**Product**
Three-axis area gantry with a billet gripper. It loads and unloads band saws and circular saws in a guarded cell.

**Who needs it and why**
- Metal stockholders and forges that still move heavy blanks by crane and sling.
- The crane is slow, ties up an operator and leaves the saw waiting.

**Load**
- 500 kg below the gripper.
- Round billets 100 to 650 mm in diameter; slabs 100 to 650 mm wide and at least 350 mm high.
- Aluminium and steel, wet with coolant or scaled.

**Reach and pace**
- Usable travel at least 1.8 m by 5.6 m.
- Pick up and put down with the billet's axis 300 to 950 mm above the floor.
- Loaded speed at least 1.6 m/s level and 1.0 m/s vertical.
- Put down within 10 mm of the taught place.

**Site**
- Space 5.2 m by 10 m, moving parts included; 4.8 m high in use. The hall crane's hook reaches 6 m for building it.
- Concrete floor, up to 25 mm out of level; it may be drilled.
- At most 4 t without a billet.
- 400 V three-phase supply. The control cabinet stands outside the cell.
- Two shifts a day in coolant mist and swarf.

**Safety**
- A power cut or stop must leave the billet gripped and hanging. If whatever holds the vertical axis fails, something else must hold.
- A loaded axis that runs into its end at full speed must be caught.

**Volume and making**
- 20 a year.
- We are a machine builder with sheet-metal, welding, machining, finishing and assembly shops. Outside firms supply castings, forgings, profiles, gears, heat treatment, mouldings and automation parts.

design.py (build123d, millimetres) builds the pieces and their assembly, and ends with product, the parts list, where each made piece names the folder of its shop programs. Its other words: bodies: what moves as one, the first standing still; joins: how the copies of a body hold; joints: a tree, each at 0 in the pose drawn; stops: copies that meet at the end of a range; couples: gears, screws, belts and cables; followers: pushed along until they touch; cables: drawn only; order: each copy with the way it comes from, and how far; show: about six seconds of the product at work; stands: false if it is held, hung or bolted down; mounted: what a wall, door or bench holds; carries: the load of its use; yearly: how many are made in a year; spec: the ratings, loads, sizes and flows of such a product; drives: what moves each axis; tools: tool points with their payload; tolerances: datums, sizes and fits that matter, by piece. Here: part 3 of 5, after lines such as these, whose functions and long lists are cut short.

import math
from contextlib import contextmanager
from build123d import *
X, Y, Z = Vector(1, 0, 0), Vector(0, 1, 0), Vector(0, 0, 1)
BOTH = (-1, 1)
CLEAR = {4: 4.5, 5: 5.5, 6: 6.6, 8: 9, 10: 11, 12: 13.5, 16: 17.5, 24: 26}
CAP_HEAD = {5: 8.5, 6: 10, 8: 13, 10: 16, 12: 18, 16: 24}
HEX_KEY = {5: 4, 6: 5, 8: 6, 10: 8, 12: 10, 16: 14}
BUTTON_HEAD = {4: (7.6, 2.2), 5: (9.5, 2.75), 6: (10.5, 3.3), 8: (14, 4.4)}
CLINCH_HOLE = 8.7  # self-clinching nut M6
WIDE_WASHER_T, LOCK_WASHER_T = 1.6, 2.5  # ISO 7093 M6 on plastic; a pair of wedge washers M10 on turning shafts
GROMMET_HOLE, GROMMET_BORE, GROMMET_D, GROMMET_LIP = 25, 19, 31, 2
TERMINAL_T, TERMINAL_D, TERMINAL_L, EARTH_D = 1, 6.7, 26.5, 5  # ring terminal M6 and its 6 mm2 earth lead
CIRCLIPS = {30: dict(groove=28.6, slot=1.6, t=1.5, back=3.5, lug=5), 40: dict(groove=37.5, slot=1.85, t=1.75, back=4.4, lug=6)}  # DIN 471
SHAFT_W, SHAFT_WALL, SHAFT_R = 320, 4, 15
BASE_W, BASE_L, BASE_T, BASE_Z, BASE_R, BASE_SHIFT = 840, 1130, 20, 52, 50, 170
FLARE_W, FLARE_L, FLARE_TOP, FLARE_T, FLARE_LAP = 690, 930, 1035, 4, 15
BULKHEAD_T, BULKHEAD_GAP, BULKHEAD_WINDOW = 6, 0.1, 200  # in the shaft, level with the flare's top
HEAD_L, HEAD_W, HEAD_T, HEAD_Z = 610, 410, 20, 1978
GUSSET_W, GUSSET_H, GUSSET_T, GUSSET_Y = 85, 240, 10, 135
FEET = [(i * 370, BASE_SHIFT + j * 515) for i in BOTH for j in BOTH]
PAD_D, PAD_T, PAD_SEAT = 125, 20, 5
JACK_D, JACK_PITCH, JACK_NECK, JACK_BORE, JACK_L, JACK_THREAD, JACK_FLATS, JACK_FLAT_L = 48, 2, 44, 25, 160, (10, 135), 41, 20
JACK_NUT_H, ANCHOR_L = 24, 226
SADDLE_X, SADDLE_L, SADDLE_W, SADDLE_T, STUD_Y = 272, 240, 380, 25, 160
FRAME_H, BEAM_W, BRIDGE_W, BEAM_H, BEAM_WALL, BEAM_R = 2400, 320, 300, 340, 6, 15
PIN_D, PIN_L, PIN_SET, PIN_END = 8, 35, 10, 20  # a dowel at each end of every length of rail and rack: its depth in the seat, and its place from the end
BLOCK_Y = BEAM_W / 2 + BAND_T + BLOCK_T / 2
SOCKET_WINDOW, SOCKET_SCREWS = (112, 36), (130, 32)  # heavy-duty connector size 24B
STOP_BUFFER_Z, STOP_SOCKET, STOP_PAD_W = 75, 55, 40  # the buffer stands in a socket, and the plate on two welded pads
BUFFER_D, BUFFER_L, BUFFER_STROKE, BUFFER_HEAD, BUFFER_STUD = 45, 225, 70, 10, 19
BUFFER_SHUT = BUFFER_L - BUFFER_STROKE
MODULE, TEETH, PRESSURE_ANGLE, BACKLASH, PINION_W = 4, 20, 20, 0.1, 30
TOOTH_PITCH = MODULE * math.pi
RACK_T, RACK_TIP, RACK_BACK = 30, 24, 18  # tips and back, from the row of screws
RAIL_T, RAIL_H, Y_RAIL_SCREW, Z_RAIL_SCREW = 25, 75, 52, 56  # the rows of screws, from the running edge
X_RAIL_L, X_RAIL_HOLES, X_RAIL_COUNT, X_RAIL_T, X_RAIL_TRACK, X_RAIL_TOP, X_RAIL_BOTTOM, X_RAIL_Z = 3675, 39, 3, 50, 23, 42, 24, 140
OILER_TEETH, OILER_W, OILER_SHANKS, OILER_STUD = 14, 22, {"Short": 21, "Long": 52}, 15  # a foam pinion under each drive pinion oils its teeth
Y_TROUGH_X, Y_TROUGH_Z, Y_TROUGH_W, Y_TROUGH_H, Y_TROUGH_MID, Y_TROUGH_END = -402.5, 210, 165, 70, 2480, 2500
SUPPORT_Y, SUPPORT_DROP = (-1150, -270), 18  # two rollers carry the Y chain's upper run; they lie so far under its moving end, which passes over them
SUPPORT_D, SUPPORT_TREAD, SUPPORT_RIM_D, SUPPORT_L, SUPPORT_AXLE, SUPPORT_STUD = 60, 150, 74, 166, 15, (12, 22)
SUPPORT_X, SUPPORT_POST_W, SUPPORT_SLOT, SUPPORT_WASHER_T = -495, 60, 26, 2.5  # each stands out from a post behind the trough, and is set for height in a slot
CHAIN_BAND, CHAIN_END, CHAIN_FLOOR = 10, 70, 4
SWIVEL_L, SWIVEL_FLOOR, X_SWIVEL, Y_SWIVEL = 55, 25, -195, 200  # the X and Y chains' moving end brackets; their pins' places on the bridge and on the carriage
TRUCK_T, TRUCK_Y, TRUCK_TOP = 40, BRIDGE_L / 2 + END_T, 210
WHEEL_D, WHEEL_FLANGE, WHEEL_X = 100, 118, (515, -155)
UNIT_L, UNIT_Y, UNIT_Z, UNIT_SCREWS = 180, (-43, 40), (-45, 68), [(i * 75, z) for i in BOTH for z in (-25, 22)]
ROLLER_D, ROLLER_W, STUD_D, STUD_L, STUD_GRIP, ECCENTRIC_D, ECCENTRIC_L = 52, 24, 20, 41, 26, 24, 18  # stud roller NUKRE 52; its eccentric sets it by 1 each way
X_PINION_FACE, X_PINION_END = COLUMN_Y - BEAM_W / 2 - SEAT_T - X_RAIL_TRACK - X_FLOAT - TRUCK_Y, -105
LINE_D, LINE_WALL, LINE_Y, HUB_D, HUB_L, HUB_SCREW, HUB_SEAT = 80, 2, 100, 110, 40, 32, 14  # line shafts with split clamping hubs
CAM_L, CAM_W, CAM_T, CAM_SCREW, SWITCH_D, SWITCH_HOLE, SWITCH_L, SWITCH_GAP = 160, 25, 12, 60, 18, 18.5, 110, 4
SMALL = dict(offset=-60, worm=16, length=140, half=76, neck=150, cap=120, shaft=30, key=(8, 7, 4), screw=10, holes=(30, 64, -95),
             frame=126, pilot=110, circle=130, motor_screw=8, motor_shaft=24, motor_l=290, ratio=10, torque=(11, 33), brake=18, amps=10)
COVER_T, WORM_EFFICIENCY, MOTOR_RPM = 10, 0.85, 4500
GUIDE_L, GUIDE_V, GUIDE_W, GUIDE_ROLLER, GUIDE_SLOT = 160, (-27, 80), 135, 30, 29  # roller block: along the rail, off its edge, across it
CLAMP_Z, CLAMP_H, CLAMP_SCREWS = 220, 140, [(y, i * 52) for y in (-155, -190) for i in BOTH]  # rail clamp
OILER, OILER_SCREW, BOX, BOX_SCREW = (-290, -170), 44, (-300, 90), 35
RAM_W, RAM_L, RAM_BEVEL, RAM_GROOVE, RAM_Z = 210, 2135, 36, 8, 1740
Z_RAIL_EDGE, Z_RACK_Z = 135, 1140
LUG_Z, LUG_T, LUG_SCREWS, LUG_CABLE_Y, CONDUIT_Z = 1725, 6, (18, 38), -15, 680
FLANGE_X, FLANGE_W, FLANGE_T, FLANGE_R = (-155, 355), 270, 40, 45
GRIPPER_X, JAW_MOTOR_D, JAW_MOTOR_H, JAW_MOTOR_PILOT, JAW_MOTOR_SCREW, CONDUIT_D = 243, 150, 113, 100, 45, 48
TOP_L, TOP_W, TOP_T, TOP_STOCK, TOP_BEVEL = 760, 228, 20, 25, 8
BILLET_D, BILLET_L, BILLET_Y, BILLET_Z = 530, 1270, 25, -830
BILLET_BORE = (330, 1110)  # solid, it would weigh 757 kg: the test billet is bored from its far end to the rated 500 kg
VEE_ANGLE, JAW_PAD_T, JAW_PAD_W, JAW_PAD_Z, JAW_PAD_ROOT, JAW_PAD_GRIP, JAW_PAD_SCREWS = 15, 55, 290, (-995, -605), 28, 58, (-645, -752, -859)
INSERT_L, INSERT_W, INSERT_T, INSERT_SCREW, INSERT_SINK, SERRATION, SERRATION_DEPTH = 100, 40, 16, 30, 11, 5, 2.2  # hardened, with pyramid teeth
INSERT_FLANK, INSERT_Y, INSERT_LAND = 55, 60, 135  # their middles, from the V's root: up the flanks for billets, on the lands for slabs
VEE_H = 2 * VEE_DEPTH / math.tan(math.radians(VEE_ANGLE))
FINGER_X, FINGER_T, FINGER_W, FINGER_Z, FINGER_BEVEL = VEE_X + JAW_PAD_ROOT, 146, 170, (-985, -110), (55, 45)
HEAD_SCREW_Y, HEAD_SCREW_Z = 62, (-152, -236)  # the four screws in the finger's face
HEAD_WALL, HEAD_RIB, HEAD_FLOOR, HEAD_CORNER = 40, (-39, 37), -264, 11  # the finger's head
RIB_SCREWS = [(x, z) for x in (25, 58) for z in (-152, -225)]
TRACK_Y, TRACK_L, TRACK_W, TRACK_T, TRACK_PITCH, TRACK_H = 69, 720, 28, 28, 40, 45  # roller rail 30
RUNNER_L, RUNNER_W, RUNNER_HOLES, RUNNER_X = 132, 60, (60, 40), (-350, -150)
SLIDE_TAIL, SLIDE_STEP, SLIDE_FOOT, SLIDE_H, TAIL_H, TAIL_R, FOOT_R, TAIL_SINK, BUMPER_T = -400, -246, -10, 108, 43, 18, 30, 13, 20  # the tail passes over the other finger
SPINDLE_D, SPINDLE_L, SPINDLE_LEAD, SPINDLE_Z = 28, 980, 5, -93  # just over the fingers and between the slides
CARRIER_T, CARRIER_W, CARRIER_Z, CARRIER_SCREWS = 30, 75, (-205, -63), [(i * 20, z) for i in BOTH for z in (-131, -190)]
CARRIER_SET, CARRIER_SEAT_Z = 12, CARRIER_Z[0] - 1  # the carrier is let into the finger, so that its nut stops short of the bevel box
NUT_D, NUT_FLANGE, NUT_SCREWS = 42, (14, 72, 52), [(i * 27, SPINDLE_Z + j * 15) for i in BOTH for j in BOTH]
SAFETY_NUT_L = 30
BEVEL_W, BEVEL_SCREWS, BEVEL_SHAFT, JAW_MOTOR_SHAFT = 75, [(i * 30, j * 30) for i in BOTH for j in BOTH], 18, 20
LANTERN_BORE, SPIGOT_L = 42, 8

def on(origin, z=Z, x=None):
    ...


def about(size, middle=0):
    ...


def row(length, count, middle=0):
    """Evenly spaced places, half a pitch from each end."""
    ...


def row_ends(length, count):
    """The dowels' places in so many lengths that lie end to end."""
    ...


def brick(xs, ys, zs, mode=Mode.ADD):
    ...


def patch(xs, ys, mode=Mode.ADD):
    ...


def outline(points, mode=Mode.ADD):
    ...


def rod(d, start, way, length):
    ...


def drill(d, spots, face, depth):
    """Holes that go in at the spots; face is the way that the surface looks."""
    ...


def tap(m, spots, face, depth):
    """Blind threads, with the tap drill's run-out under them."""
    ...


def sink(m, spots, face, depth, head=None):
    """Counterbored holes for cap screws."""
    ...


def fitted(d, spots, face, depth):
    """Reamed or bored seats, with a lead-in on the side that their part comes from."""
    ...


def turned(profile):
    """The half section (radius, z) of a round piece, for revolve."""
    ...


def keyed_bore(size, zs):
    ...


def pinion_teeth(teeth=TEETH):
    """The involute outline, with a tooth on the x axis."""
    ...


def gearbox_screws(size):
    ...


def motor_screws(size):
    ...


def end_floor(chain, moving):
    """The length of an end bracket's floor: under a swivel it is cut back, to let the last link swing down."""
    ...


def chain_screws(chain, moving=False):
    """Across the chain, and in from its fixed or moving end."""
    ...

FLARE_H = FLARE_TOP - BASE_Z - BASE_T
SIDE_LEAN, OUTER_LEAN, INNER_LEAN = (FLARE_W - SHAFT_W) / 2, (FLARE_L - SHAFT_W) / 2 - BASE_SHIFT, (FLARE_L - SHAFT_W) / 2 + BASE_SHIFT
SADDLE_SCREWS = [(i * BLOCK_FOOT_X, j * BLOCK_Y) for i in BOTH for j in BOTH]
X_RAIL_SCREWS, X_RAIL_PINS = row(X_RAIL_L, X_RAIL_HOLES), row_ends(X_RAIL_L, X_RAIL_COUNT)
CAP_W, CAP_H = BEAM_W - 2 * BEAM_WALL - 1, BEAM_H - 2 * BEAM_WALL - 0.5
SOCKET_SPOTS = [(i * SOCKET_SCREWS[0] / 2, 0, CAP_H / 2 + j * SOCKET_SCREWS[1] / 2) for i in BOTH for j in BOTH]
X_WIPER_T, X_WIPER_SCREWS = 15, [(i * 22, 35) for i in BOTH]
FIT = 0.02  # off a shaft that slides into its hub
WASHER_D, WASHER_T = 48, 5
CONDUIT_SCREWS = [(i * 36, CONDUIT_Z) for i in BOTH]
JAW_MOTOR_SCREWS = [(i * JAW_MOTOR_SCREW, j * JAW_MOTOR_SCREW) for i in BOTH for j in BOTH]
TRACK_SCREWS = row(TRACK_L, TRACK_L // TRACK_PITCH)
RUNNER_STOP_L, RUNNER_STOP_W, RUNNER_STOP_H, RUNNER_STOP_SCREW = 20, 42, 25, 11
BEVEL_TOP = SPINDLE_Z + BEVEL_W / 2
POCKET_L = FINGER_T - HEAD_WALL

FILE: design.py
def make_finger():
    """Its inner face lies on x = 0. Behind the head's outer wall lie a pocket for its own slide, and one for the other jaw's."""
    tip, top = FINGER_Z
    with BuildPart() as finger:
        with BuildSketch(Plane.XZ):
            outline([(0, tip), (FINGER_T - FINGER_BEVEL[0], tip), (FINGER_T, tip + FINGER_BEVEL[1]), (FINGER_T, top), (0, top)])
        extrude(amount=FINGER_W / 2, both=True)
        for rib in HEAD_RIB:
            with BuildSketch(Plane.XZ.offset(-rib)):
                patch((-20, POCKET_L), (HEAD_FLOOR, top + 20))
                fillet(vertices(), HEAD_CORNER)
            extrude(amount=-math.copysign(FINGER_W, rib), mode=Mode.SUBTRACT)
        drill(CLEAR[16], [(FINGER_T, 0, z) for z in JAW_PAD_SCREWS], X, FINGER_T)
        drill(44, [(FINGER_T, 0, z) for z in JAW_PAD_SCREWS], X, FINGER_T - JAW_PAD_GRIP)
        sink(16, [(FINGER_T, i * HEAD_SCREW_Y, z) for i in BOTH for z in HEAD_SCREW_Z], X, HEAD_WALL)
        tap(12, [(x, HEAD_RIB[0], z) for x, z in RIB_SCREWS], -Y, 28)
        brick((0, CARRIER_SET), HEAD_RIB, (CARRIER_SEAT_Z, top), Mode.SUBTRACT)
        brick((0, CARRIER_SET + SAFETY_NUT_L + 2), HEAD_RIB, (SPINDLE_Z - NUT_FLANGE[2] / 2 - 1, top), Mode.SUBTRACT)  # room for the safety nut
        tap(10, [(CARRIER_SET, y, z) for y, z in CARRIER_SCREWS], -X, 24)
    return finger.part


def make_spindle_nut_carrier():
    """In a step of the finger's inner face; holds the spindle's nut above it."""
    with BuildPart() as carrier:
        brick((-CARRIER_T, 0), about(CARRIER_W), CARRIER_Z)
        fitted(NUT_D, [(-CARRIER_T, 0, SPINDLE_Z)], -X, CARRIER_T)
        drill(8, [(-CARRIER_T, y, z) for y, z in NUT_SCREWS], -X, CARRIER_T)
        sink(10, [(-CARRIER_T, y, z) for y, z in CARRIER_SCREWS], -X, CARRIER_T)
    return carrier.part


SLIDE_TOP, SLIDE_Y = -TOP_T - TRACK_H, about(RUNNER_W, -TRACK_Y)
SLIDE_UNDER, TAIL_UNDER, SLIDE_HEAD = SLIDE_TOP - SLIDE_H, SLIDE_TOP - TAIL_H, (HEAD_FLOOR + HEAD_CORNER + 1, FINGER_Z[1] - 2)
RUNNER_THREADS = [(i * RUNNER_HOLES[0] / 2, j * RUNNER_HOLES[1] / 2) for i in BOTH for j in BOTH]
TAIL_SCREWS, RUNNER_SCREWS = ([(middle + x, y - TRACK_Y) for x, y in RUNNER_THREADS] for middle in RUNNER_X)
FIXTURE_HOLES = [(RUNNER_X[0], SLIDE_TOP - TAIL_H / 2), (RUNNER_X[1], SLIDE_TOP - SLIDE_H / 2), (POCKET_L / 2, sum(SLIDE_HEAD) / 2)]  # hold the slide while its outline is milled


def make_jaw_slide():
    """At the peak grip of 12 kN it carries 8.8 kN m: 44 kN on each runner, and 250 MPa at the tail's root, where the steel yields at 650."""
    foot, crown = SLIDE_HEAD
    with BuildPart() as slide:
        with BuildSketch(Plane.XZ.offset(-SLIDE_Y[1])):
            outline([(SLIDE_TAIL, SLIDE_TOP), (SLIDE_TAIL, TAIL_UNDER), (SLIDE_STEP, TAIL_UNDER), (SLIDE_STEP, SLIDE_UNDER), (SLIDE_FOOT, SLIDE_UNDER), (SLIDE_FOOT, foot),
                     (POCKET_L, foot), (POCKET_L, crown), (0, crown), (0, SLIDE_TOP)])
            for corner, r in (((SLIDE_STEP, TAIL_UNDER), TAIL_R), ((SLIDE_FOOT, SLIDE_UNDER), FOOT_R), ((0, crown), TAIL_R)):
                fillet(vertices().sort_by_distance(corner)[0], r)
        extrude(amount=RUNNER_W)
        sink(8, [(x, y, SLIDE_UNDER) for x, y in RUNNER_SCREWS], -Z, SLIDE_H)
        sink(8, [(x, y, TAIL_UNDER) for x, y in TAIL_SCREWS], -Z, TAIL_H, TAIL_SINK)
        sink(12, [(x, SLIDE_Y[0], z) for x, z in RIB_SCREWS], -Y, RUNNER_W, 14)
        tap(16, [(POCKET_L, -HEAD_SCREW_Y, z) for z in HEAD_SCREW_Z], X, 26)
        drill(CLEAR[8], [(x, SLIDE_Y[1], z) for x, z in FIXTURE_HOLES], Y, RUNNER_W)
    return slide.part


def make_jaw_bumper():
    """The other jaw's slide ends its stroke on it."""
    with BuildPart() as bumper:
        brick((-BUMPER_T, 0), about(40), (HEAD_SCREW_Z[1] - 16, HEAD_SCREW_Z[0] + 16))
        drill(16, [(0, 0, z) for z in HEAD_SCREW_Z], X, BUMPER_T)
    return bumper.part


def make_runner_stop():
    with BuildPart() as stop:
        brick(about(RUNNER_STOP_L), about(RUNNER_STOP_W), (-RUNNER_STOP_H, 0))
        sink(8, [(0, i * RUNNER_STOP_SCREW, -RUNNER_STOP_H) for i in BOTH], -Z, RUNNER_STOP_H)
    return stop.part


FLANKS = [on((-JAW_PAD_ROOT, 0, BILLET_Z), (-X).rotate(Axis.Y, -i * VEE_ANGLE), (Z * i).rotate(Axis.Y, -i * VEE_ANGLE)) for i in BOTH]
INSERTS = [flank * Pos(INSERT_FLANK, j * INSERT_Y, 0) for flank in FLANKS for j in BOTH] + [on((-JAW_PAD_T, 0, BILLET_Z + i * INSERT_LAND), -X, Y) for i in BOTH]


def make_jaw_pad():
    """Its back lies on x = 0; the shallow V centres the billet."""
    face = -JAW_PAD_T
    with BuildPart() as pad:
        with BuildSketch(Plane.XZ):
            outline([(0, JAW_PAD_Z[0]), (0, JAW_PAD_Z[1]), (face, JAW_PAD_Z[1]), (face, BILLET_Z + VEE_H / 2), (-JAW_PAD_ROOT, BILLET_Z), (face, BILLET_Z - VEE_H / 2), (face, JAW_PAD_Z[0])])
        extrude(amount=JAW_PAD_W / 2, both=True)
        tap(16, [(0, 0, z) for z in JAW_PAD_SCREWS], X, 25)
        for insert in INSERTS:
            tap(8, [(insert * Pos(i * INSERT_SCREW, 0, 0)).position for i in BOTH], Plane(insert).z_dir, 18)
    return pad.part


def serration_lines(size):
    return [k * SERRATION - size / 2 for k in range(size // SERRATION + 1)]


def make_jaw_insert():
    """Its teeth bite through coolant and scale: at a friction of 0.6, 12 kN a jaw hold 24 kN in the V, and 14.4 kN along it or on the lands."""
    with BuildPart() as insert:
        brick(about(INSERT_L), about(INSERT_W), (0, INSERT_T))
        for plane, size in ((Plane.XZ, INSERT_L), (Plane.YZ, INSERT_W)):
            with BuildSketch(plane):
                with Locations(*((u, INSERT_T) for u in serration_lines(size))):
                    outline([(-SERRATION_DEPTH, 0), (0, -SERRATION_DEPTH), (SERRATION_DEPTH, 0)])
            extrude(amount=INSERT_L, both=True, mode=Mode.SUBTRACT)
        sink(8, [(i * INSERT_SCREW, 0, INSERT_T) for i in BOTH], Z, INSERT_T, INSERT_SINK)
    return insert.part


# ---------------------------------------------------------------- bought parts

def cap_screw(m, length):
    with BuildPart() as screw:
        rod(m, (0, 0, 0), -Z, length)
        rod(CAP_HEAD[m], (0, 0, 0), Z, m)
        with BuildSketch(Plane.XY.offset(m)):
            RegularPolygon(HEX_KEY[m] / 2, 6, major_radius=False)
        extrude(amount=-0.55 * m, mode=Mode.SUBTRACT)
    return screw.part


def button_screw(m, length):
    d, h = BUTTON_HEAD[m]
    with BuildPart() as screw:
        revolve(turned([(0, -length), (m / 2, -length), (m / 2, 0), (d / 2, 0), (d / 2, 0.15 * h), (0.42 * d, 0.55 * h), (0.24 * d, h), (0, h)]), Axis.Z)
        with BuildSketch(Plane.XY.offset(h)):
            RegularPolygon(0.3 * m, 6, major_radius=False)
        extrude(amount=-0.6 * h, mode=Mode.SUBTRACT)
    return screw.part


def hexagon(flats, height, bore=0, shank=None):
    """A nut, or with shank (thread, length) a bolt."""
    with BuildPart() as part:
        with BuildSketch():
            RegularPolygon(flats / 2, 6, major_radius=False)
        extrude(amount=height)
        if shank:
            rod(shank[0], (0, 0, 0), -Z, shank[1])
        else:
            drill(bore, [(0, 0, 0)], -Z, height)
    return part.part


def ring(d, bore, zs):
    with BuildPart() as part:
        rod(d, (0, 0, zs[0]), Z, zs[1] - zs[0])
        if bore:
            drill(bore, [(0, 0, zs[1])], Z, zs[1] - zs[0])
    return part.part


def make_clinch_nut():
    with BuildPart() as nut:
        revolve(turned([(3, -0.9), (CLINCH_HOLE / 2, -0.9), (CLINCH_HOLE / 2, 0), (5.5, 0), (5.5, 4), (3, 4)]), Axis.Z)
    return nut.part


def grommet(wall):
    """The wall reaches from z = 0 down. Its bead pushes through the hole."""
    bore, hole, lip, bead = GROMMET_BORE / 2, GROMMET_HOLE / 2, GROMMET_D / 2, GROMMET_HOLE / 2 + 1
    with BuildPart() as part:
        revolve(turned([(bore, GROMMET_LIP), (lip, GROMMET_LIP), (lip, 0), (hole, 0), (hole, -wall), (bead, -wall), (bead, -wall - GROMMET_LIP), (bore, -wall - GROMMET_LIP)]), Axis.Z)
    return part.part


def make_earth_terminal():
    """Its lead leaves along +x."""
    sleeve = TERMINAL_L / 2
    with BuildPart() as terminal:
        rod(12, (0, 0, 0), Z, TERMINAL_T)
        brick((0, sleeve + 1), about(4.8), (0, TERMINAL_T))
        rod(TERMINAL_D, (sleeve, 0, TERMINAL_D / 2 + 0.1), X, TERMINAL_L - sleeve)
        drill(6.4, [(0, 0, 0)], -Z, TERMINAL_T)
    return terminal.part


def parallel_key(size, length):
    with BuildPart() as key:
        with BuildSketch():
            SlotOverall(length, size["key"][0])
        extrude(amount=size["key"][1])
    return key.part


def circlip(d):
    size = CIRCLIPS[d]
    inner = size["groove"] / 2
    with BuildPart() as clip:
        with BuildSketch():
            with Locations((0, 0.2 * size["back"])):
                Circle(inner + 0.8 * size["back"])
            patch(about(0.4 * d), (-inner - size["lug"], 0))
            Circle(inner + size["lug"], mode=Mode.INTERSECT)
            Circle(inner, mode=Mode.SUBTRACT)
            patch(about(0.14 * d), (-d, 0), Mode.SUBTRACT)
        extrude(amount=size["t"])
    return clip.part


GREASE_NIPPLE_D = 6  # thread, major diameter
GREASE_NIPPLE_DEEP = 5.5  # length of the thread
GREASE_NIPPLE_AF = 7  # hexagon, across flats
GREASE_NIPPLE_BODY = 3  # height of the hexagon
GREASE_NIPPLE_ANGLE = 0  # the head's lean from the thread's axis
GREASE_NIPPLE_Z = 3  # height at which the head's axis leaves the thread's
GREASE_NIPPLE_OUT = 0  # along the head's axis to its foot
GREASE_NIPPLE_HEAD = 6.5  # diameter of the head's bead, which the coupler grips


def make_grease_nipple_nipple():
    lean = math.radians(GREASE_NIPPLE_ANGLE)
    along = (math.sin(lean), 0, math.cos(lean))
    with BuildPart() as nipple:
        Cylinder(GREASE_NIPPLE_D / 2, GREASE_NIPPLE_DEEP, align=(Align.CENTER, Align.CENTER, Align.MAX))
        chamfer(nipple.edges().group_by(Axis.Z)[0], 0.6)
        with BuildSketch():
            RegularPolygon(GREASE_NIPPLE_AF / 2, 6, major_radius=False, rotation=30)  # a flat faces +x
        extrude(amount=GREASE_NIPPLE_BODY)
        with BuildSketch(Plane(origin=(0, 0, GREASE_NIPPLE_Z), x_dir=(along[2], 0, -along[0]), z_dir=(0, -1, 0))):  # half the head
            f = GREASE_NIPPLE_OUT
            Polygon((0, 0), (3, 0), (3, f), (2.45, f + 1.4), (2.45, f + 2.8), (GREASE_NIPPLE_HEAD / 2, f + 3.8), (GREASE_NIPPLE_HEAD / 2, f + 4.9), (1.6, f + 7.5), (0, f + 7.5), align=None)
        revolve(axis=Axis((0, 0, GREASE_NIPPLE_Z), along))
        with Locations(Plane(origin=(0, 0, GREASE_NIPPLE_Z), x_dir=(along[2], 0, -along[0]), z_dir=along).offset(GREASE_NIPPLE_OUT + 7.5)):
            Cylinder(1, 1, mode=Mode.SUBTRACT)
            with Locations((0, 0, -0.9)):
                Sphere(0.9)  # the ball that closes it
        with Locations((0, 0, -GREASE_NIPPLE_DEEP)):
            Cylinder(1.25, GREASE_NIPPLE_DEEP + GREASE_NIPPLE_Z, align=(Align.CENTER, Align.CENTER, Align.MIN), mode=Mode.SUBTRACT)
    return nipple.part


BUFFER_MOUTH, PLUNGER_D, PISTON_D = BUFFER_SHUT - BUFFER_HEAD, 37, 40
PISTON_Z = (BUFFER_MOUTH - 45, BUFFER_MOUTH - 25)  # with the plunger right out


def make_buffer(more=0):
    """The cylinder, with a stud in its base; more is what it has over the usual stroke."""
    outside, gland, bore, floor = BUFFER_D / 2, PLUNGER_D / 2 + 0.05, PISTON_D / 2 + 0.05, PISTON_Z[0] - BUFFER_STROKE - 2
    with BuildPart() as cylinder:
        revolve(turned([(0, -BUFFER_STUD), (6, -BUFFER_STUD), (6, 0), (outside, 0), (outside, BUFFER_MOUTH + more), (gland, BUFFER_MOUTH + more), (gland, PISTON_Z[1] + more), (bore, PISTON_Z[1] + more), (bore, floor), (0, floor)]), Axis.Z)
    return cylinder.part


def make_buffer_plunger(more=0):
    low, high, end = PISTON_Z[0] + more, PISTON_Z[1] + more, BUFFER_L + 2 * more
    head, neck = BUFFER_D / 2, end - BUFFER_HEAD
    with BuildPart() as plunger:
        revolve(turned([(0, low), (PISTON_D / 2, low), (PISTON_D / 2, high), (PLUNGER_D / 2, high), (PLUNGER_D / 2, neck), (head, neck), (head, end - 2), (head - 2, end), (0, end)]), Axis.Z)
    return plunger.part


def oiler_axle(shank):
    """Hollow: the oil goes in at the side of its hexagon, and out into the foam."""
    with BuildPart() as axle:
        with BuildSketch():
            RegularPolygon(8.5, 6, major_radius=False)
        extrude(amount=shank - 0.1)
        rod(10, (0, 0, 0), -Z, OILER_STUD)
        rod(12, (0, 0, 0), Z, shank + OILER_W + 1)
        rod(20, (0, 0, shank + OILER_W + 0.1), Z, 2)
    return axle.part


def make_oiler_pinion():
    with BuildPart() as pinion:
        extrude(pinion_teeth(OILER_TEETH), amount=OILER_W)
        drill(12.1, [(0, 0, 0)], -Z, OILER_W)
    return pinion.part


def rack_edge(length, tip, gap=0):
    """The toothed edge along x, with the tips at y = -tip and the middle of a gap at x = gap."""
    slope, root = math.tan(math.radians(PRESSURE_ANGLE)), 2.25 * MODULE - tip
    top = TOOTH_PITCH / 4 - MODULE * slope - BACKLASH / 2
    foot = top + 2.25 * MODULE * slope
    first = (gap + TOOTH_PITCH / 2 + length / 2 - foot) % TOOTH_PITCH + foot - length / 2
    middles = [first + k * TOOTH_PITCH for k in range(math.ceil((length / 2 - foot - first) / TOOTH_PITCH))]
    teeth = [p for x in middles for p in ((x - foot, root), (x - top, -tip), (x + top, -tip), (x + foot, root))]
    return [(-length / 2, root), *teeth, (length / 2, root)]


def rack(length, holes, gap, dowel, places):
    """The matched lengths of a long rack are drawn as one"""
    with BuildPart() as bar:
        with BuildSketch():
            outline(rack_edge(length, RACK_TIP, gap) + [(length / 2, RACK_BACK), (-length / 2, RACK_BACK)])
        extrude(amount=RACK_T)
        sink(8, [(x, 0, RACK_T) for x in row(length, holes)], Z, RACK_T)
        drill(dowel, [(x, 0, RACK_T) for x in places], Z, RACK_T)
    return bar.part


def rail(length, holes, m, edge, pinned, clear):
    """edge: the running edge, from the row of screws; clear: their holes."""
    with BuildPart() as bar:
        brick(about(length), (edge - RAIL_H, edge), (0, RAIL_T))
        sink(m, [(x, 0, RAIL_T) for x in row(length, holes)], Z, RAIL_T)
        drill(clear, [(x, 0, RAIL_T) for x in row(length, holes)], Z, RAIL_T)
        if pinned:
            drill(PIN_D, [(x, 0, RAIL_T) for x in row_ends(length, 1)], Z, RAIL_T)
    return bar.part


def make_x_rail():
    """A guideway with teeth along its lower edge, and a plain track behind them for the counter roller. The matched lengths are drawn as one"""
    with BuildPart() as bar:
        with BuildSketch(Plane.XY.offset(X_RAIL_TRACK)):
            outline(rack_edge(X_RAIL_L, X_RAIL_BOTTOM - 1) + [(X_RAIL_L / 2, X_RAIL_TOP), (-X_RAIL_L / 2, X_RAIL_TOP)])
        extrude(amount=X_RAIL_T - X_RAIL_TRACK)
        brick(about(X_RAIL_L), (-X_RAIL_BOTTOM, X_RAIL_TOP), (0, X_RAIL_TRACK))
        sink(8, [(x, 0, X_RAIL_T) for x in X_RAIL_SCREWS], Z, X_RAIL_T)
        drill(PIN_D, [(x, 0, X_RAIL_T) for x in X_RAIL_PINS], Z, X_RAIL_T)
    return bar.part


def make_roller_stud():
    """Its eccentric collar is drawn on the stud's axis"""
    collar = [(STUD_D / 2, -ECCENTRIC_L), (ECCENTRIC_D / 2 - FIT / 2, -ECCENTRIC_L), (ECCENTRIC_D / 2 - FIT / 2, 0)]
    with BuildPart() as stud:
        revolve(turned([(0, -STUD_L), (STUD_D / 2, -STUD_L), *collar, (17, 0), (17, 2), (13, 2), (13, ROLLER_W - 2), (17, ROLLER_W - 2), (17, ROLLER_W + 1), (0, ROLLER_W + 1)]), Axis.Z)
    return stud.part


def make_roller_ring():
    with BuildPart() as part:
        revolve(turned([(17.2, 1), (ROLLER_D / 2, 1), (ROLLER_D / 2, ROLLER_W + 1), (17.2, ROLLER_W + 1), (17.2, ROLLER_W - 2.05), (13.03, ROLLER_W - 2.05), (13.03, 2.05), (17.2, 2.05)]), Axis.Z)
    return part.part


WHEEL_W, AXLE_D = X_RAIL_T + 16, 40


def make_roller_unit_housing():
    with BuildPart() as housing:
        brick(about(UNIT_L), UNIT_Y, UNIT_Z)
        drill(WHEEL_FLANGE + 6, [(0, WHEEL_W / 2 + 0.1, 0)], Y, WHEEL_W + 0.2)
        rod(AXLE_D, (0, UNIT_Y[0], 0), Y, UNIT_Y[1] - UNIT_Y[0])
        sink(12, [(x, UNIT_Y[1], z) for x, z in UNIT_SCREWS], Y, UNIT_Y[1] - UNIT_Y[0])
        for i in BOTH:
            drill(6, [(i * UNIT_L / 2, y, z) for y, z in X_WIPER_SCREWS], X * i, 12)
    return housing.part


def make_roller_unit_oiler():
    with BuildPart() as oiler:
        brick(about(140), (-40, 15), (UNIT_Z[1], UNIT_Z[1] + 8))
    return oiler.part


def track_wheel(flanged):
    tread, side, gap = WHEEL_D / 2, WHEEL_W / 2, X_RAIL_T / 2 + 0.1
    rim = [(WHEEL_FLANGE / 2, -side), (WHEEL_FLANGE / 2, -gap), (tread, -gap), (tread, gap), (WHEEL_FLANGE / 2, gap), (WHEEL_FLANGE / 2, side)] if flanged else [(tread, -side), (tread, side)]
    with BuildPart() as wheel:
        revolve(turned([(AXLE_D / 2 + 0.03, -side), *rim, (AXLE_D / 2 + 0.03, side)]), Axis.Z)
    return wheel.part


LINE_L = TRUCK_Y + X_PINION_END + HUB_L - LINE_Y
HUB_Z, HUB_SLIT, HUB_THREAD = (HUB_L / 2, LINE_L - HUB_L / 2), 1, 24


def make_line_shaft():
    """A tube with a bellows and the lower half of a split hub at each end."""
    hub, neck = HUB_D / 2, HUB_D / 2 - 12
    folds = [p for z in row(40, 5, HUB_L + 30) for p in ((neck, z - 3), (hub - 3, z), (neck, z + 3))]
    end = [(SMALL["shaft"] / 2, 0), (hub, 0), (hub, HUB_L + 8), (neck, HUB_L + 8), *folds, (neck, HUB_L + 52), (hub, HUB_L + 52), (hub, HUB_L + 62), (LINE_D / 2, HUB_L + 62)]
    bore = [(LINE_D / 2 - LINE_WALL, HUB_L + 6), (SMALL["shaft"] / 2, HUB_L + 6)]
    with BuildPart() as shaft:
        revolve(turned(end + [(r, LINE_L - z) for r, z in end[::-1] + bore[::-1]] + bore), Axis.Z)
        for z in HUB_Z:
            brick(about(HUB_D), (-HUB_SLIT / 2, hub), about(HUB_L + 2, z), Mode.SUBTRACT)
            drill(10, [(i * HUB_SCREW, -HUB_SLIT / 2, z) for i in BOTH], Y, HUB_THREAD)
    return shaft.part


def make_hub_cap():
    with BuildPart() as cap:
        rod(HUB_D, (0, 0, -HUB_L / 2), Z, HUB_L)
        drill(SMALL["shaft"], [(0, 0, HUB_L / 2)], Z, HUB_L)
        brick(about(HUB_D), (-HUB_D, HUB_SLIT / 2), about(HUB_L), Mode.SUBTRACT)
        sink(10, [(i * HUB_SCREW, HUB_D / 2, 0) for i in BOTH], Y, HUB_D / 2, HUB_D / 2 - HUB_SEAT)
    return cap.part


def gearbox_case(size):
    """The output runs along z from the mounting face; the worm stands along y, under the motor."""
    a, half, length, worm = size["offset"], size["half"], size["length"], size["worm"]
    side, mid, neck = math.copysign(1, a), length / 2, size["neck"]
    ends = (-side * (half - 4), size["holes"][2] + side * 14)
    with BuildPart() as case:
        brick((ends[0], a), about(2 * half), (0, length))
        for i in BOTH:
            brick(ends, (i * half, i * (half - 28)), (0, length))
        rod(2 * worm + 44, (a, -half, mid), Y, 2 * half)
        for y in row(2 * half - 56, 7):  # cooling ribs
            rod(2 * abs(ends[1] - a), (a, y - 2, mid), Y, 4)
        rod(size["pilot"] - 20, (a, half, mid), Y, neck - half)
        brick(about(size["frame"], a), (neck - 22, neck), about(size["frame"], mid))
        drill(2 * (abs(a) - worm) + 6, [(0, 0, length - 20)], Z, length - 40)
        drill(size["shaft"] + 20.1, [(0, 0, length)], Z, length)
        drill(2 * worm + 0.1, [(a, neck, mid)], Y, neck + half - 10)
        drill(size["motor_shaft"] + 34, [(a, neck, mid)], Y, neck - half)
        drill(size["pilot"], [(a, neck, mid)], Y, 4)
        drill(CLEAR[size["screw"]], [(x, y, length) for x, y in gearbox_screws(size)], Z, length)
        drill(size["motor_screw"], [(a + x, neck, mid + z) for x, z in motor_screws(size)], Y, 22)
    return case.part


def gearbox_cover(size):
    with BuildPart() as cover:
        rod(size["cap"], (0, 0, size["length"]), Z, COVER_T - 1)
        drill(size["shaft"] + 20.1, [(0, 0, size["length"])], -Z, COVER_T)
        drill(8, [(spot.position.X, spot.position.Y, size["length"] + COVER_T - 1) for spot in PolarLocations(size["cap"] / 2 - 10, 8).local_locations], Z, 3)
    return cover.part


def gearbox_wheel(size):
    """The hollow output shaft with its worm wheel."""
    with BuildPart() as wheel:
        rod(size["shaft"] + 20, (0, 0, 0), Z, size["length"] + COVER_T)
        rod(2 * (abs(size["offset"]) - size["worm"]) - 1, (0, 0, size["length"] / 2 - 15), Z, 30)
        rod(size["shaft"] + 30, (0, 0, 20.05), Z, size["length"] - 40.1)
        keyed_bore(size, (0, size["length"] + COVER_T))
    return wheel.part


def gearbox_worm(size):
    """With the coupling for the motor's shaft; its origin lies on the motor's flange."""
    hub = size["neck"] - size["half"] - 0.05
    with BuildPart() as worm:
        rod(2 * size["worm"], (0, 0, -hub), -Z, 2 * size["half"] - 11)
        rod(size["motor_shaft"] + 26, (0, 0, -8), -Z, hub - 8)
        drill(size["motor_shaft"], [(0, 0, -8)], Z, 47)
        brick(about(8), (0, size["motor_shaft"] / 2 + 3.3), (-60, -8), Mode.SUBTRACT)
    return worm.part


def servo_case(size):
    """Flange, stator and encoder cap, with the plug toward +x."""
    frame, length, core = size["frame"], size["motor_l"], size["frame"] / 2
    relief = size["circle"] / math.sqrt(8) - size["motor_screw"] - 1
    with BuildPart() as case:
        brick(about(frame), about(frame), (0, length - 45))
        for i in BOTH:
            for j in BOTH:
                brick((i * relief, i * frame), (j * relief, j * frame), (14, length), Mode.SUBTRACT)
        rod(0.72 * frame, (0, 0, 0), Z, length)
        rod(size["pilot"] - 0.03, (0, 0, 0), -Z, 3.5)
        rod(28, (0, 0, length - 22), X, frame / 2)
        drill(size["motor_shaft"] + 0.1, [(0, 0, -3.5)], -Z, length - 30)
        drill(core + 2, [(0, 0, 25)], -Z, length - 85)
        drill(core - 10, [(0, 0, length - 40)], -Z, 30)
        drill(CLEAR[size["motor_screw"]], [(x, y, 14) for x, y in motor_screws(size)], Z, 14)
    return case.part


def servo_rotor(size):
    with BuildPart() as rotor:
        rod(size["motor_shaft"], (0, 0, -55), Z, size["motor_l"] + 20)
        rod(size["frame"] / 2, (0, 0, 25.05), Z, size["motor_l"] - 125)
        brick(about(8), (0, size["motor_shaft"] / 2 + 3), (-50, -12))
    return rotor.part


def servo_brake(size):
    return ring(size["frame"] / 2 + 2, size["motor_shaft"] + 1, (size["motor_l"] - 99.9, size["motor_l"] - 60))


def servo_encoder(size):
    return ring(size["frame"] / 2 - 10, 0, (size["motor_l"] - 34, size["motor_l"] - 10))


def bearing_inner(bore, d, w):
    """With its balls, drawn as a rib."""
    land, rib = bore / 2 + 0.155 * (d - bore), bore / 2 + 0.255 * (d - bore)
    with BuildPart() as part:
        revolve(turned([(bore / 2, 0), (land, 0), (land, 6), (rib, 6), (rib, w - 6), (land, w - 6), (land, w), (bore / 2, w)]), Axis.Z)
    return part.part


def bearing_outer(bore, d, w):
    """With its seals."""
    lip, race, land = (bore / 2 + share * (d - bore) for share in (0.165, 0.2555, 0.345))
    with BuildPart() as part:
        revolve(turned([(lip, 0.5), (land, 0.5), (land, 0), (d / 2, 0), (d / 2, w), (land, w), (land, w - 0.5), (lip, w - 0.5), (lip, w - 5.97), (race, w - 5.97), (race, 5.97), (lip, 5.97)]), Axis.Z)
    return part.part


def make_rail_clamp():
    rail_x = GUIDE_W / 2
    with BuildPart() as clamp:
        brick((0, 130), (-205, -112), about(CLAMP_H))
        brick(about(RAIL_T + 0.6, rail_x), (-Z_RAIL_EDGE - 2, -112), about(CLAMP_H), Mode.SUBTRACT)
        drill(CLEAR[10], [(0, y, z) for y, z in CLAMP_SCREWS], -X, 130)
    return clamp.part


def make_lubricator():
    with BuildPart() as oiler:
        brick(about(70), about(2 * OILER_SCREW + 18), (0, 8))
        revolve(turned([(0, 8), (33, 8), (33, 50), (36, 50), (36, 80), (33, 80), (33, 130), (26, 140), (0, 140)]), Axis.Z)
        drill(CLEAR[6], [(0, i * OILER_SCREW, 0) for i in BOTH], -Z, 8)
    return oiler.part


def make_distributor():
    with BuildPart() as box:
        brick(about(100), about(64), (0, 55))
        brick(about(100), about(100 - 2), (0, 5))
        drill(CLEAR[6], [(i * BOX_SCREW, -42 * i, 0) for i in BOTH], -Z, 5)
    return box.part


def make_socket():
    with BuildPart() as socket:
        brick(about(SOCKET_SCREWS[0] + 14), (-5, 0), about(46, CAP_H / 2))
        brick(about(SOCKET_WINDOW[0] + 4), (-29, 0), about(43, CAP_H / 2))
        brick(about(SOCKET_WINDOW[0] - 4), (-29, -12), about(34, CAP_H / 2), Mode.SUBTRACT)
        brick(about(SOCKET_WINDOW[0] - 2), (0, 15), about(SOCKET_WINDOW[1] - 2, CAP_H / 2))
        drill(CLEAR[4], SOCKET_SPOTS, Y, 5)
    return socket.part


def chain_line(chain):
    """The joints of an energy chain, from its fixed end: u points from the bend along both runs, v from the fixed run to the moving one."""
    r, link = chain["r"], chain["link"]
    fixed, moving = abs(chain["fixed"] - chain["loop"]), abs(chain["moving"] - chain["loop"])
    lower, upper = fixed - CHAIN_END, moving - (SWIVEL_L if chain["swivel"] else CHAIN_END)
    shares = lambda length: [k / round(length / link) for k in range(round(length / link))]
    bend = [(-r * math.sin(math.pi * t), r - r * math.cos(math.pi * t)) for t in shares(math.pi * r)]
    span, drop = (chain["loop"] - SUPPORT_Y[-1], SUPPORT_DROP) if chain["sag"] else (upper, 0)
    hanging = [(span * t, 2 * r - drop * t - 4 * chain["sag"] * t * (1 - t)) for t in shares(span)]
    hanging += [(span + (upper - span) * t, 2 * r - drop * (1 - t * t)) for t in shares(upper - span)]
    return [(fixed, 0), *((lower * (1 - t), 0) for t in shares(lower)), *bend, *hanging, (upper, 2 * r), (moving, 2 * r)]


def tie_comb(chain, end, floor):
    """Slots in an end bracket's floor, for the ties that take the pull off the cables."""
    count = (chain["w"] - 4 * CHAIN_BAND) // 18
    for z in row(18 * count, count):
        brick((end - 14, end), (floor, floor + CHAIN_FLOOR), about(6, z), Mode.SUBTRACT)


def energy_chain(chain):
    """Two bands of links with a pair of bars across each link; z runs across the chain."""
    joints, w, h = [Vector(p) for p in chain_line(chain)], chain["w"], chain["h"]
    ways = [(b - a).normalized() for a, b in zip(joints, joints[1:])]
    across = [Z.cross(a + b).normalized() * (h / 2) for a, b in zip(ways[:1] + ways, ways + ways[-1:])]
    across[-2] = across[-1]
    bars = [on((a + b) / 2 + Z.cross(way) * (i * (h / 2 - 11)), Z, way) for a, b, way in list(zip(joints, joints[1:], ways))[1:-1] for i in BOTH]
    end = joints[-1]
    with BuildPart() as part:
        with BuildSketch(Plane.XY.offset(w / 2 - CHAIN_BAND), Plane.XY.offset(-w / 2)):
            outline([tuple(p + n)[:2] for p, n in zip(joints, across)] + [tuple(p - n)[:2] for p, n in zip(joints, across)][::-1])
            with Locations(*joints[1:-1]):
                RegularPolygon(h / 8, 8, mode=Mode.SUBTRACT)  # the pins
        extrude(amount=CHAIN_BAND)
        with Locations(*bars):
            Box(chain["link"] / 3, 5, w - 2 * CHAIN_BAND)
        brick((end.X - end_floor(chain, moving=True), end.X), (end.Y - h / 2, end.Y - h / 2 + CHAIN_FLOOR), about(w - 2 * CHAIN_BAND))
        drill(CLEAR[6], [(end.X - back, end.Y - h / 2, z) for z, back in chain_screws(chain, moving=True)], -Y, CHAIN_FLOOR)
        tie_comb(chain, end.X, end.Y - h / 2)
    return part.part


def chain_anchor(chain):
    """The fixed end's bracket, between the bands."""
    end, floor = chain_line(chain)[0][0], -chain["h"] / 2
    with BuildPart() as anchor:
        brick((end - CHAIN_END, end), (floor, floor + CHAIN_FLOOR), about(chain["w"] - 2 * CHAIN_BAND - 1))
        drill(CLEAR[6], [(end - back, floor, z) for z, back in chain_screws(chain)], -Y, CHAIN_FLOOR)
        tie_comb(chain, end, floor)
    return anchor.part


SUPPORT_MID = Y_TROUGH_X - SUPPORT_X

SUPPORT_ENDS, SUPPORT_PLAY, SUPPORT_HEAD = about(SUPPORT_L, SUPPORT_MID), 0.2, (22, 4)


def make_support_axle():
    """z runs out from the post's face."""
    with BuildPart() as axle:
        add(hexagon(24, SUPPORT_ENDS[0] - SUPPORT_PLAY, shank=SUPPORT_STUD))
        rod(SUPPORT_AXLE - FIT, (0, 0, 0), Z, SUPPORT_ENDS[1])
        rod(SUPPORT_HEAD[0], (0, 0, SUPPORT_ENDS[1]), -Z, SUPPORT_HEAD[1] - SUPPORT_PLAY)
    return axle.part


def make_support_roller():
    """Its coned rims lead the chain onto the tread."""
    (rear, front), tread = SUPPORT_ENDS, [(SUPPORT_D / 2, z) for z in about(SUPPORT_TREAD, SUPPORT_MID)]
    with BuildPart() as part:
        revolve(turned([(SUPPORT_AXLE / 2, rear), (SUPPORT_RIM_D / 2, rear), *tread, (SUPPORT_RIM_D / 2, front), (SUPPORT_AXLE / 2, front)]), Axis.Z)
        drill(SUPPORT_HEAD[0] + 2, [(0, 0, front)], Z, SUPPORT_HEAD[1])
    return part.part


CONDUIT_FOOT, CONDUIT_BEND = JAW_MOTOR_H + 50, 70


def make_conduit():
    """Corrugated, from the jaw motor up to an elbow on the ram's front."""
    r, bore, top, face = CONDUIT_D / 2, 17, CONDUIT_Z - CONDUIT_BEND, RAM_W / 2 - GRIPPER_X
    ribs = [p for z in row(top - CONDUIT_FOOT - 10, 26, (top + CONDUIT_FOOT) / 2) for p in ((r - 4, z - 6), (r, z - 3), (r, z + 3), (r - 4, z + 6))]
    with BuildPart() as conduit:
        revolve(turned([(bore, JAW_MOTOR_H), (r + 2, JAW_MOTOR_H), (r + 2, CONDUIT_FOOT), (r - 4, CONDUIT_FOOT), *ribs, (r - 2, top), (bore, top)]), Axis.Z)
        with BuildSketch(Plane.XY.offset(top)):
            Circle(r - 2)
            Circle(bore, mode=Mode.SUBTRACT)
        revolve(axis=Axis((-CONDUIT_BEND, 0, top), -Y), revolution_arc=90)
        rod(2 * r - 4, (face, 0, CONDUIT_Z), X, -face - CONDUIT_BEND)
        brick((face, face + 8), about(92), about(56, CONDUIT_Z))
        drill(2 * bore, [(face, 0, CONDUIT_Z)], -X, -face - CONDUIT_BEND)
        drill(CLEAR[6], [(face, y, z) for y, z in CONDUIT_SCREWS], -X, 8)
    return conduit.part


def make_jaw_motor_case():
    with BuildPart() as case:
        rod(JAW_MOTOR_D, (0, 0, 0), Z, JAW_MOTOR_H)
        chamfer(case.edges().group_by(Axis.Z)[-1], 5)
        rod(JAW_MOTOR_PILOT - 2 * FIT, (0, 0, 0), -Z, FLANGE_T - SPIGOT_L - 0.2)
        drill(20, [(x, y, JAW_MOTOR_H) for x, y in JAW_MOTOR_SCREWS], Z, JAW_MOTOR_H - 14)
        drill(CLEAR[8], [(x, y, 14) for x, y in JAW_MOTOR_SCREWS], Z, 14)
        drill(JAW_MOTOR_SHAFT + 0.1, [(0, 0, 20)], Z, 100)
        drill(81, [(0, 0, 80)], Z, 60)
    return case.part


COUPLING_D, COUPLING_Z, COUPLING_HUB = 34, (BEVEL_TOP + SPIGOT_L + 1.5, 6), 23


def stub_key(d, zs, play=0, mode=Mode.ADD):
    """The DIN 6885 key 6 x 6 of a bought shaft, or with play its keyway."""
    brick(about(6), (0, d / 2 + 2.5 + play), zs, mode)


def make_jaw_motor_rotor():
    end = COUPLING_Z[1] - COUPLING_HUB - FLANGE_T
    with BuildPart() as rotor:
        rod(80, (0, 0, 20.05), Z, 59.9)
        rod(JAW_MOTOR_SHAFT, (0, 0, 21), -Z, 21 - end)
        stub_key(JAW_MOTOR_SHAFT, (end + 2, end + COUPLING_HUB - 2))
    return rotor.part


def make_coupling():
    """Two keyed hubs, and the sliding disc between them."""
    low, high = COUPLING_Z
    with BuildPart() as coupling:
        rod(COUPLING_D - 2, (0, 0, low), Z, high - low)
        for d, z, way in ((BEVEL_SHAFT, low, 1), (JAW_MOTOR_SHAFT, high, -1)):
            rod(COUPLING_D, (0, 0, z), Z * way, COUPLING_HUB)
            drill(d, [(0, 0, z)], Z * -way, COUPLING_HUB)
            stub_key(d, (z, z + way * COUPLING_HUB), 0.3, Mode.SUBTRACT)
    return coupling.part


BEVEL_ROOM, BEVEL_THREAD = 52, 16


def make_bevel_box():
    """Its origin lies on the spindle."""
    half, room = BEVEL_W / 2, about(BEVEL_ROOM + 0.1)
    with BuildPart() as box:
        brick(about(BEVEL_W), about(BEVEL_W), about(BEVEL_W))
        rod(LANTERN_BORE - 2 * FIT, (0, 0, half), Z, SPIGOT_L)
        brick(room, room, room, Mode.SUBTRACT)
        drill(SPINDLE_D + 0.1, [(BEVEL_W, 0, 0)], X, 2 * BEVEL_W)
        drill(BEVEL_SHAFT + 0.1, [(0, 0, BEVEL_W)], Z, BEVEL_W)
        drill(35.1, [(0, 0, half + 0.05)], Z, 8.1)
        drill(8, [(x, y, half) for x, y in BEVEL_SCREWS], Z, BEVEL_THREAD)
    return box.part


def make_bevel_input():
    end = COUPLING_Z[0] + COUPLING_HUB - SPINDLE_Z
    with BuildPart() as shaft:
        revolve(turned([(0, SPINDLE_D / 2 + 1), (15, SPINDLE_D / 2 + 1), (23, 21), (19, 25), (BEVEL_SHAFT / 2, 25), (BEVEL_SHAFT / 2, end), (0, end)]), Axis.Z)
        rod(35, (0, 0, BEVEL_W / 2), -Z, 8)  # its bearing
        stub_key(BEVEL_SHAFT, (end - COUPLING_HUB + 2, end - 2))
    return shaft.part


def make_spindle():
    """Tr 28 x 5, right-handed on one side and left-handed on the other, with its two thrust collars."""
    with BuildPart() as spindle:
        rod(SPINDLE_D, (-SPINDLE_L / 2, 0, 0), X, SPINDLE_L)
        for i in BOTH:
            rod(48, (i * BEVEL_ROOM / 2, 0, 0), X * -i, 2)
    return spindle.part


NIPPLE = Vector(-CARRIER_T - NUT_FLANGE[0] / 2, 0, SPINDLE_Z - NUT_FLANGE[2] / 2)


def make_spindle_nut():
    """Its flange lies on the carrier, with a grease nipple in its lower edge."""
    t, width, height = NUT_FLANGE
    with BuildPart() as nut:
        brick((-CARRIER_T - t, -CARRIER_T), about(width), about(height, SPINDLE_Z))
        rod(NUT_D - 0.1, (-CARRIER_T, 0, SPINDLE_Z), X, CARRIER_T - 1)
        drill(SPINDLE_D + 0.1, [(0, 0, SPINDLE_Z)], X, CARRIER_T + t)
        drill(CLEAR[8], [(-CARRIER_T, y, z) for y, z in NUT_SCREWS], X, t)
        drill(6, [NIPPLE], -Z, 8)
        drill(3, [NIPPLE], -Z, height / 2)
    return nut.part


def make_safety_nut():
    """Bears on the carrier's back, and holds the jaw if the nut fails. Its flange is faced to fit, so that it has no play."""
    t, width, height = NUT_FLANGE
    with BuildPart() as nut:
        brick((0, t), about(width), about(height, SPINDLE_Z))
        rod(NUT_D, (0, 0, SPINDLE_Z), X, SAFETY_NUT_L)
        drill(SPINDLE_D + 0.1, [(SAFETY_NUT_L, 0, SPINDLE_Z)], X, SAFETY_NUT_L)
        drill(CLEAR[8], [(t, y, z) for y, z in NUT_SCREWS], X, t)
    return nut.part


TRACK_SINK, RUNNER_THREAD = 12, 13


def track_section(play):
    half, waist = TRACK_W / 2 + play, TRACK_W / 2 - 4.5 + play
    side = [(half, -play), (half, 0.45 * TRACK_T), (waist, 0.58 * TRACK_T), (waist, 0.68 * TRACK_T), (half, 0.8 * TRACK_T), (half, TRACK_T + play)]
    with BuildSketch(Plane.YZ) as section:
        outline(side + [(-y, z) for y, z in side[::-1]])
    return section.sketch


def make_profile_rail():
    with BuildPart() as track:
        extrude(track_section(0), amount=TRACK_L / 2, both=True)
        drill(CLEAR[8], [(x, 0, TRACK_T) for x in TRACK_SCREWS], Z, TRACK_T)
        drill(14, [(x, 0, TRACK_T) for x in TRACK_SCREWS], Z, TRACK_SINK)
    return track.part


def make_runner():
    with BuildPart() as block:
        brick(about(RUNNER_L - 39), about(RUNNER_W), (6.5, TRACK_H))
        brick(about(RUNNER_L), about(RUNNER_W - 2), (6.5, TRACK_H - 2))
        extrude(track_section(0.1), amount=RUNNER_L, both=True, mode=Mode.SUBTRACT)
        drill(8, [(x, y, TRACK_H) for x, y in RUNNER_THREADS], Z, RUNNER_THREAD)
    return block.part


def make_billet():
    with BuildPart() as billet:
        rod(BILLET_D, (0, -BILLET_L / 2, 0), Y, BILLET_L)
        chamfer(billet.edges().filter_by(GeomType.CIRCLE), 4)
        drill(BILLET_BORE[0], [(0, BILLET_L / 2, 0)], Y, BILLET_BORE[1])
    return billet.part


# ---------------------------------------------------------------- putting it together

PLACES, BODIES, JOINS, JOINTS, COUPLES, STOPS, FOLLOWERS, ORDER, NAMED = {}, {"frame": []}, [], [], [], [], [], [], {}
BENCH = [(Location(), "frame", ORDER)]  # the frame, body and steps of what is being built


def point(p):
    return list((BENCH[-1][0] * Pos(*p)).position)


def heading(way):
    return [round(v, 6) for v in Vector(point(way)) - Vector(point((0, 0, 0)))]


def step(copies, way, travel, **more):
    BENCH[-1][2].append({"put": copies, "from": heading(way), "travel": travel, **more})


@contextmanager
def within(at=Location(), body=None):
    """Works in another frame, or on another body."""
    here, old, steps = BENCH[-1]
    BENCH.append((here * at, body or old, steps))
    yield
    BENCH.pop()


@contextmanager
def group(name, way, travel, at=Location(), body=None):
    """Is built aside in its own frame, and then comes in from way."""
    here, old, steps = BENCH[-1]
    NAMED[name] = NAMED.get(name, 0) + 1
    name, inner = f"{name} {NAMED[name]}", []
    BENCH.append((here * at, body or old, inner))
    yield
    steps += [{"group": name, "steps": inner}, {"put": ["@" + name], "from": heading(way), "travel": travel}]
    BENCH.pop()


def place(piece, at=Location(), body=None):
    PLACES.setdefault(piece, []).append(BENCH[-1][0] * at)
    copy = f"{piece}-{len(PLACES[piece])}"
    BODIES.setdefault(body or BENCH[-1][1], []).append(copy)
    return copy


def put(piece, at=Location(), way=Z, travel=150, body=None):
    step([copy := place(piece, at, body)], way, travel)
    return copy


def put_all(piece, places, way=Z, travel=150, **more):
    step(copies := [place(piece, at) for at in places], way, travel, **more)
    return copies


def screws(size, spots, face, kind="Screw", clear=25, **more):
    """Screws whose heads bear at the spots and look toward face."""
    return put_all(f"{kind} M{size}", [on(spot, face) for spot in spots], face, int(size.split("x")[1]) + clear, **more)


def wiper_screws(size, spots, face):
    """Wide washers spread their load on the plastic."""
    put_all("Wide washer", [on(spot, face) for spot in spots], face, 20)
    screws(size, [Vector(spot) + face * WIDE_WASHER_T for spot in spots], face)


def end_bolt(z):
    """Holds a hub on its shaft's end."""
    put("End washer", Pos(0, 0, z))
    put("Lock washer", Pos(0, 0, z + WASHER_T), travel=30)
    screws("10x25", [(0, 0, z + WASHER_T + LOCK_WASHER_T)], Z, "Bolt")


def earth_stud(spot, face, *leads, way=None, travel=30):
    """One screw of its own on bare metal, over a ring terminal for each way that a lead leaves."""
    for k, lead in enumerate(leads):
        put("Earth terminal", on(Vector(spot) + face * (k * TERMINAL_T), face, lead), way or face, travel)
    screws("6x10", [Vector(spot) + face * (len(leads) * TERMINAL_T)], face, "Button screw", travel)


def join(how, first, *others):
    JOINS.extend([first, other, how] for other in others)


def hinge(name, at, axis):
    JOINTS.append({"name": name, "type": "hinge", "on": BENCH[-1][1], "moves": name, "at": point(at), "axis": heading(axis)})


def slide(name, moves, at, axis, travel, **more):
    JOINTS.append({"name": name, "type": "slide", "on": BENCH[-1][1], "moves": moves, "at": point(at), "axis": heading(axis), "range": list(travel), **more})


def clinch(sheet, spots, face):
    join("press", sheet, *put_all("Clinch nut", [on(spot, face) for spot in spots], face, 10))


def key(size, z, length):
    return put(f"Key {size['key'][0]}x{length}", on((0, size["shaft"] / 2 - size["key"][2], z), Y, Z), Y, 20)


def roller(piece, axis, track):
    """Places a wheel that turns about z as the axis moves it along the track."""
    NAMED[axis] = NAMED.get(axis, 0) + 1
    hinge(name := f"{axis} roller {NAMED[axis]}", (0, 0, 0), Z)
    COUPLES.append({"follows": name, "drive": axis, "friction": True, "between": [wheel := place(piece, body=name), track]})
    return wheel


def stud_roller(at, axis, track):
    with within(at):
        step([place("Roller stud"), roller("Roller ring", axis, track)], Z, 130)
        put("Roller nut", on((0, 0, -STUD_GRIP), -Z), -Z, 90)


def pins(seats, spots, face):
    """Dowels through a rail or rack, two in each length of its seat; the spots lie on the seat."""
    dowels = put_all(f"Dowel {PIN_D}x{PIN_L}", [on(Vector(spot) - face * PIN_SET, face) for spot in spots], face, X_RAIL_T + 20)
    for k, dowel in enumerate(dowels):
        join("press", seats[k // 2], dowel)


def buffer(at, striker, axis=None, end=None, kind="Buffer", more=0):
    """Its gas cushion holds the plunger out until the striker meets it. With an axis, it is the stop at this end of its range."""
    name = f"buffer {len(FOLLOWERS) + 1}"
    with within(at):
        slide(name, name, (0, 0, BUFFER_MOUTH + more), -Z, (0, BUFFER_STROKE + more))
        step([cylinder := place(kind), plunger := place(f"{kind} plunger", body=name)], Z, STOP_SOCKET + BUFFER_STUD)
    FOLLOWERS.append({"joint": name, "between": [plunger, striker], "toward": -1})
    STOPS.extend({"joint": name, "at": stroke, "between": [plunger, cylinder]} for stroke in (0, BUFFER_STROKE + more))
    if axis:
        STOPS.append({"joint": axis, "at": end, "between": [striker, plunger]})


def oiler(kind, at, axis, pinion, sense):
    """A foam pinion in mesh with a drive pinion; sense is 1 if its axle points the way of that pinion's hinge."""
    NAMED["oiler"] = NAMED.get("oiler", 0) + 1
    with within(at):
        hinge(name := f"oiler {NAMED['oiler']}", (0, 0, OILER_SHANKS[kind]), Z * sense)
        step([place(f"{kind} oiler axle"), foam := place("Oiler pinion", Pos(0, 0, OILER_SHANKS[kind]), name)], Z, 40)
    COUPLES.append({"follows": name, "drive": f"{axis} pinion", "ratio": -TEETH / OILER_TEETH, "between": [foam, pinion]})


def cam(at, piece="Switch cam"):
    with within(at):
        put(piece, travel=40)
        screws("6x14", [(i * CAM_SCREW, 0, CAM_T - 7) for i in BOTH], Z)


def switch(tip, back, seat, wall):
    """An inductive switch, locked by two nuts on a wall whose back lies seat behind its tip."""
    with within(on(tip, back)):
        with group("switch", Z, SWITCH_L):
            put("Limit switch")
            put("Switch nut", Pos(0, 0, seat))
        put("Switch nut", on((0, 0, seat - wall), -Z), -Z, SWITCH_L)


def servo_drive(axis, size, kind, plug):
    """A gearbox's case and turning parts, in its own frame; gives the place of its motor."""
    flange = on((size["offset"], size["neck"], size["length"] / 2), Y, plug)
    hinge(f"{axis} pinion", (0, 0, 0), Z)
    with within(flange):
        hinge(f"{axis} rotor", (0, 0, 0), Z)
    wheel, worm = place(f"{kind} gearbox wheel", body=f"{axis} pinion"), place(f"{kind} gearbox worm", flange, f"{axis} rotor")
    step([place(f"{kind} gearbox case"), place(f"{kind} gearbox cover"), wheel, worm], Z, 220)
    COUPLES.append({"follows": f"{axis} rotor", "drive": f"{axis} pinion", "ratio": size["ratio"], "between": [worm, wheel], "unit": True})
    return flange


def servo(axis, size, kind, flange):
    with within(flange):
        parts = [place(f"{kind} servo case"), place(f"{kind} servo rotor", body=f"{axis} rotor")]
        step(parts + [place(f"{kind} servo brake"), place(f"{kind} servo encoder")], Z, 80)
        screws("8x30" if size is SMALL else "10x35", [(x, y, 14) for x, y in motor_screws(size)], Z)
    NAMED[f"{axis} motor"] = parts


def column():
    base_top, panels = BASE_Z + BASE_T, []
    # The anchors are bonded into the floor; what lies below it is left off
    put_all("Anchor", [Pos(x, y, ANCHOR_L) for x, y in FEET], travel=300)
    put_all("Floor pad", [Pos(x, y, 0) for x, y in FEET], travel=300)
    with group("column", Z, 300):
        base = put("Base plate", Pos(0, BASE_SHIFT, BASE_Z))
        for piece, out, lean, along in (("Side panel", X, SIDE_LEAN, Y), ("Outer panel", -Y, OUTER_LEAN, X), ("Side panel", -X, SIDE_LEAN, Y), ("Inner panel", Y, INNER_LEAN, -X)):
            foot, up = out * (SHAFT_W / 2 + lean) + Z * base_top, (Z * FLARE_H - out * lean).normalized()
            normal = along.cross(up)
            panels.append(put(piece, on(foot + normal * (-FLARE_T if normal.dot(out) < 0 else 0), normal, along), out))
        with group("column shaft", Z, 150, Pos(0, 0, FLARE_TOP)):
            shaft = put("Column shaft", Pos(0, 0, -FLARE_LAP))
            join("weld", shaft, put("Column bulkhead", Pos(0, 0, -BULKHEAD_T / 2), -Z, 50))
        head = put("Head plate", Pos(0, 0, HEAD_Z))
        for k, panel in enumerate(panels):
            join("weld", panel, base, shaft, panels[k - 1])
        join("weld", shaft, head)
        for i in BOTH:
            for gusset in put_all("Gusset", [on((i * SHAFT_W / 2, j * GUSSET_Y, HEAD_Z), Z, X * i) for j in BOTH], X * i, 200):
                join("weld", gusset, shaft, head)
        for x, y in FEET:
            with group("foot", -Z, 160, Pos(x, y, 0)):
                put("Levelling screw", Pos(0, 0, PAD_T - PAD_SEAT))
                put("Levelling nut", Pos(0, 0, BASE_Z - JACK_NUT_H), travel=170)
        put_all("Levelling nut", [Pos(x, y, base_top) for x, y in FEET], travel=110)
    jack_top = PAD_T - PAD_SEAT + JACK_L
    put_all("Washer M24", [Pos(x, y, jack_top) for x, y in FEET], travel=60)
    put_all("Nut M24", [Pos(x, y, jack_top + 4) for x, y in FEET], travel=60)
    for i in BOTH:
        seat = FRAME_H - BEAM_H
        with group("saddle", Z, 120, Pos(i * SADDLE_X, 0, seat)):
            put("Saddle plate")
            put_all("Jack stud", [Pos(0, j * STUD_Y, -1) for j in BOTH], -Z, 40)
            put_all("Jam nut", [on((0, j * STUD_Y, -SADDLE_T), -Z) for j in BOTH], -Z, 130)  # they lock the studs in the saddle
            put_all("Fixing block", [on((0, j * BLOCK_Y, 0), Z, X * -j) for j in BOTH])
            screws("10x40", [(x, y, -SADDLE_T) for x, y in SADDLE_SCREWS], -Z)
            put_all("Nut M24", [Pos(0, j * STUD_Y, HEAD_Z + HEAD_T - seat) for j in BOTH], -Z, 110)
    put_all("Nut M24", [on((i * SADDLE_X, j * STUD_Y, HEAD_Z), -Z) for i in BOTH for j in BOTH], -Z, 70)
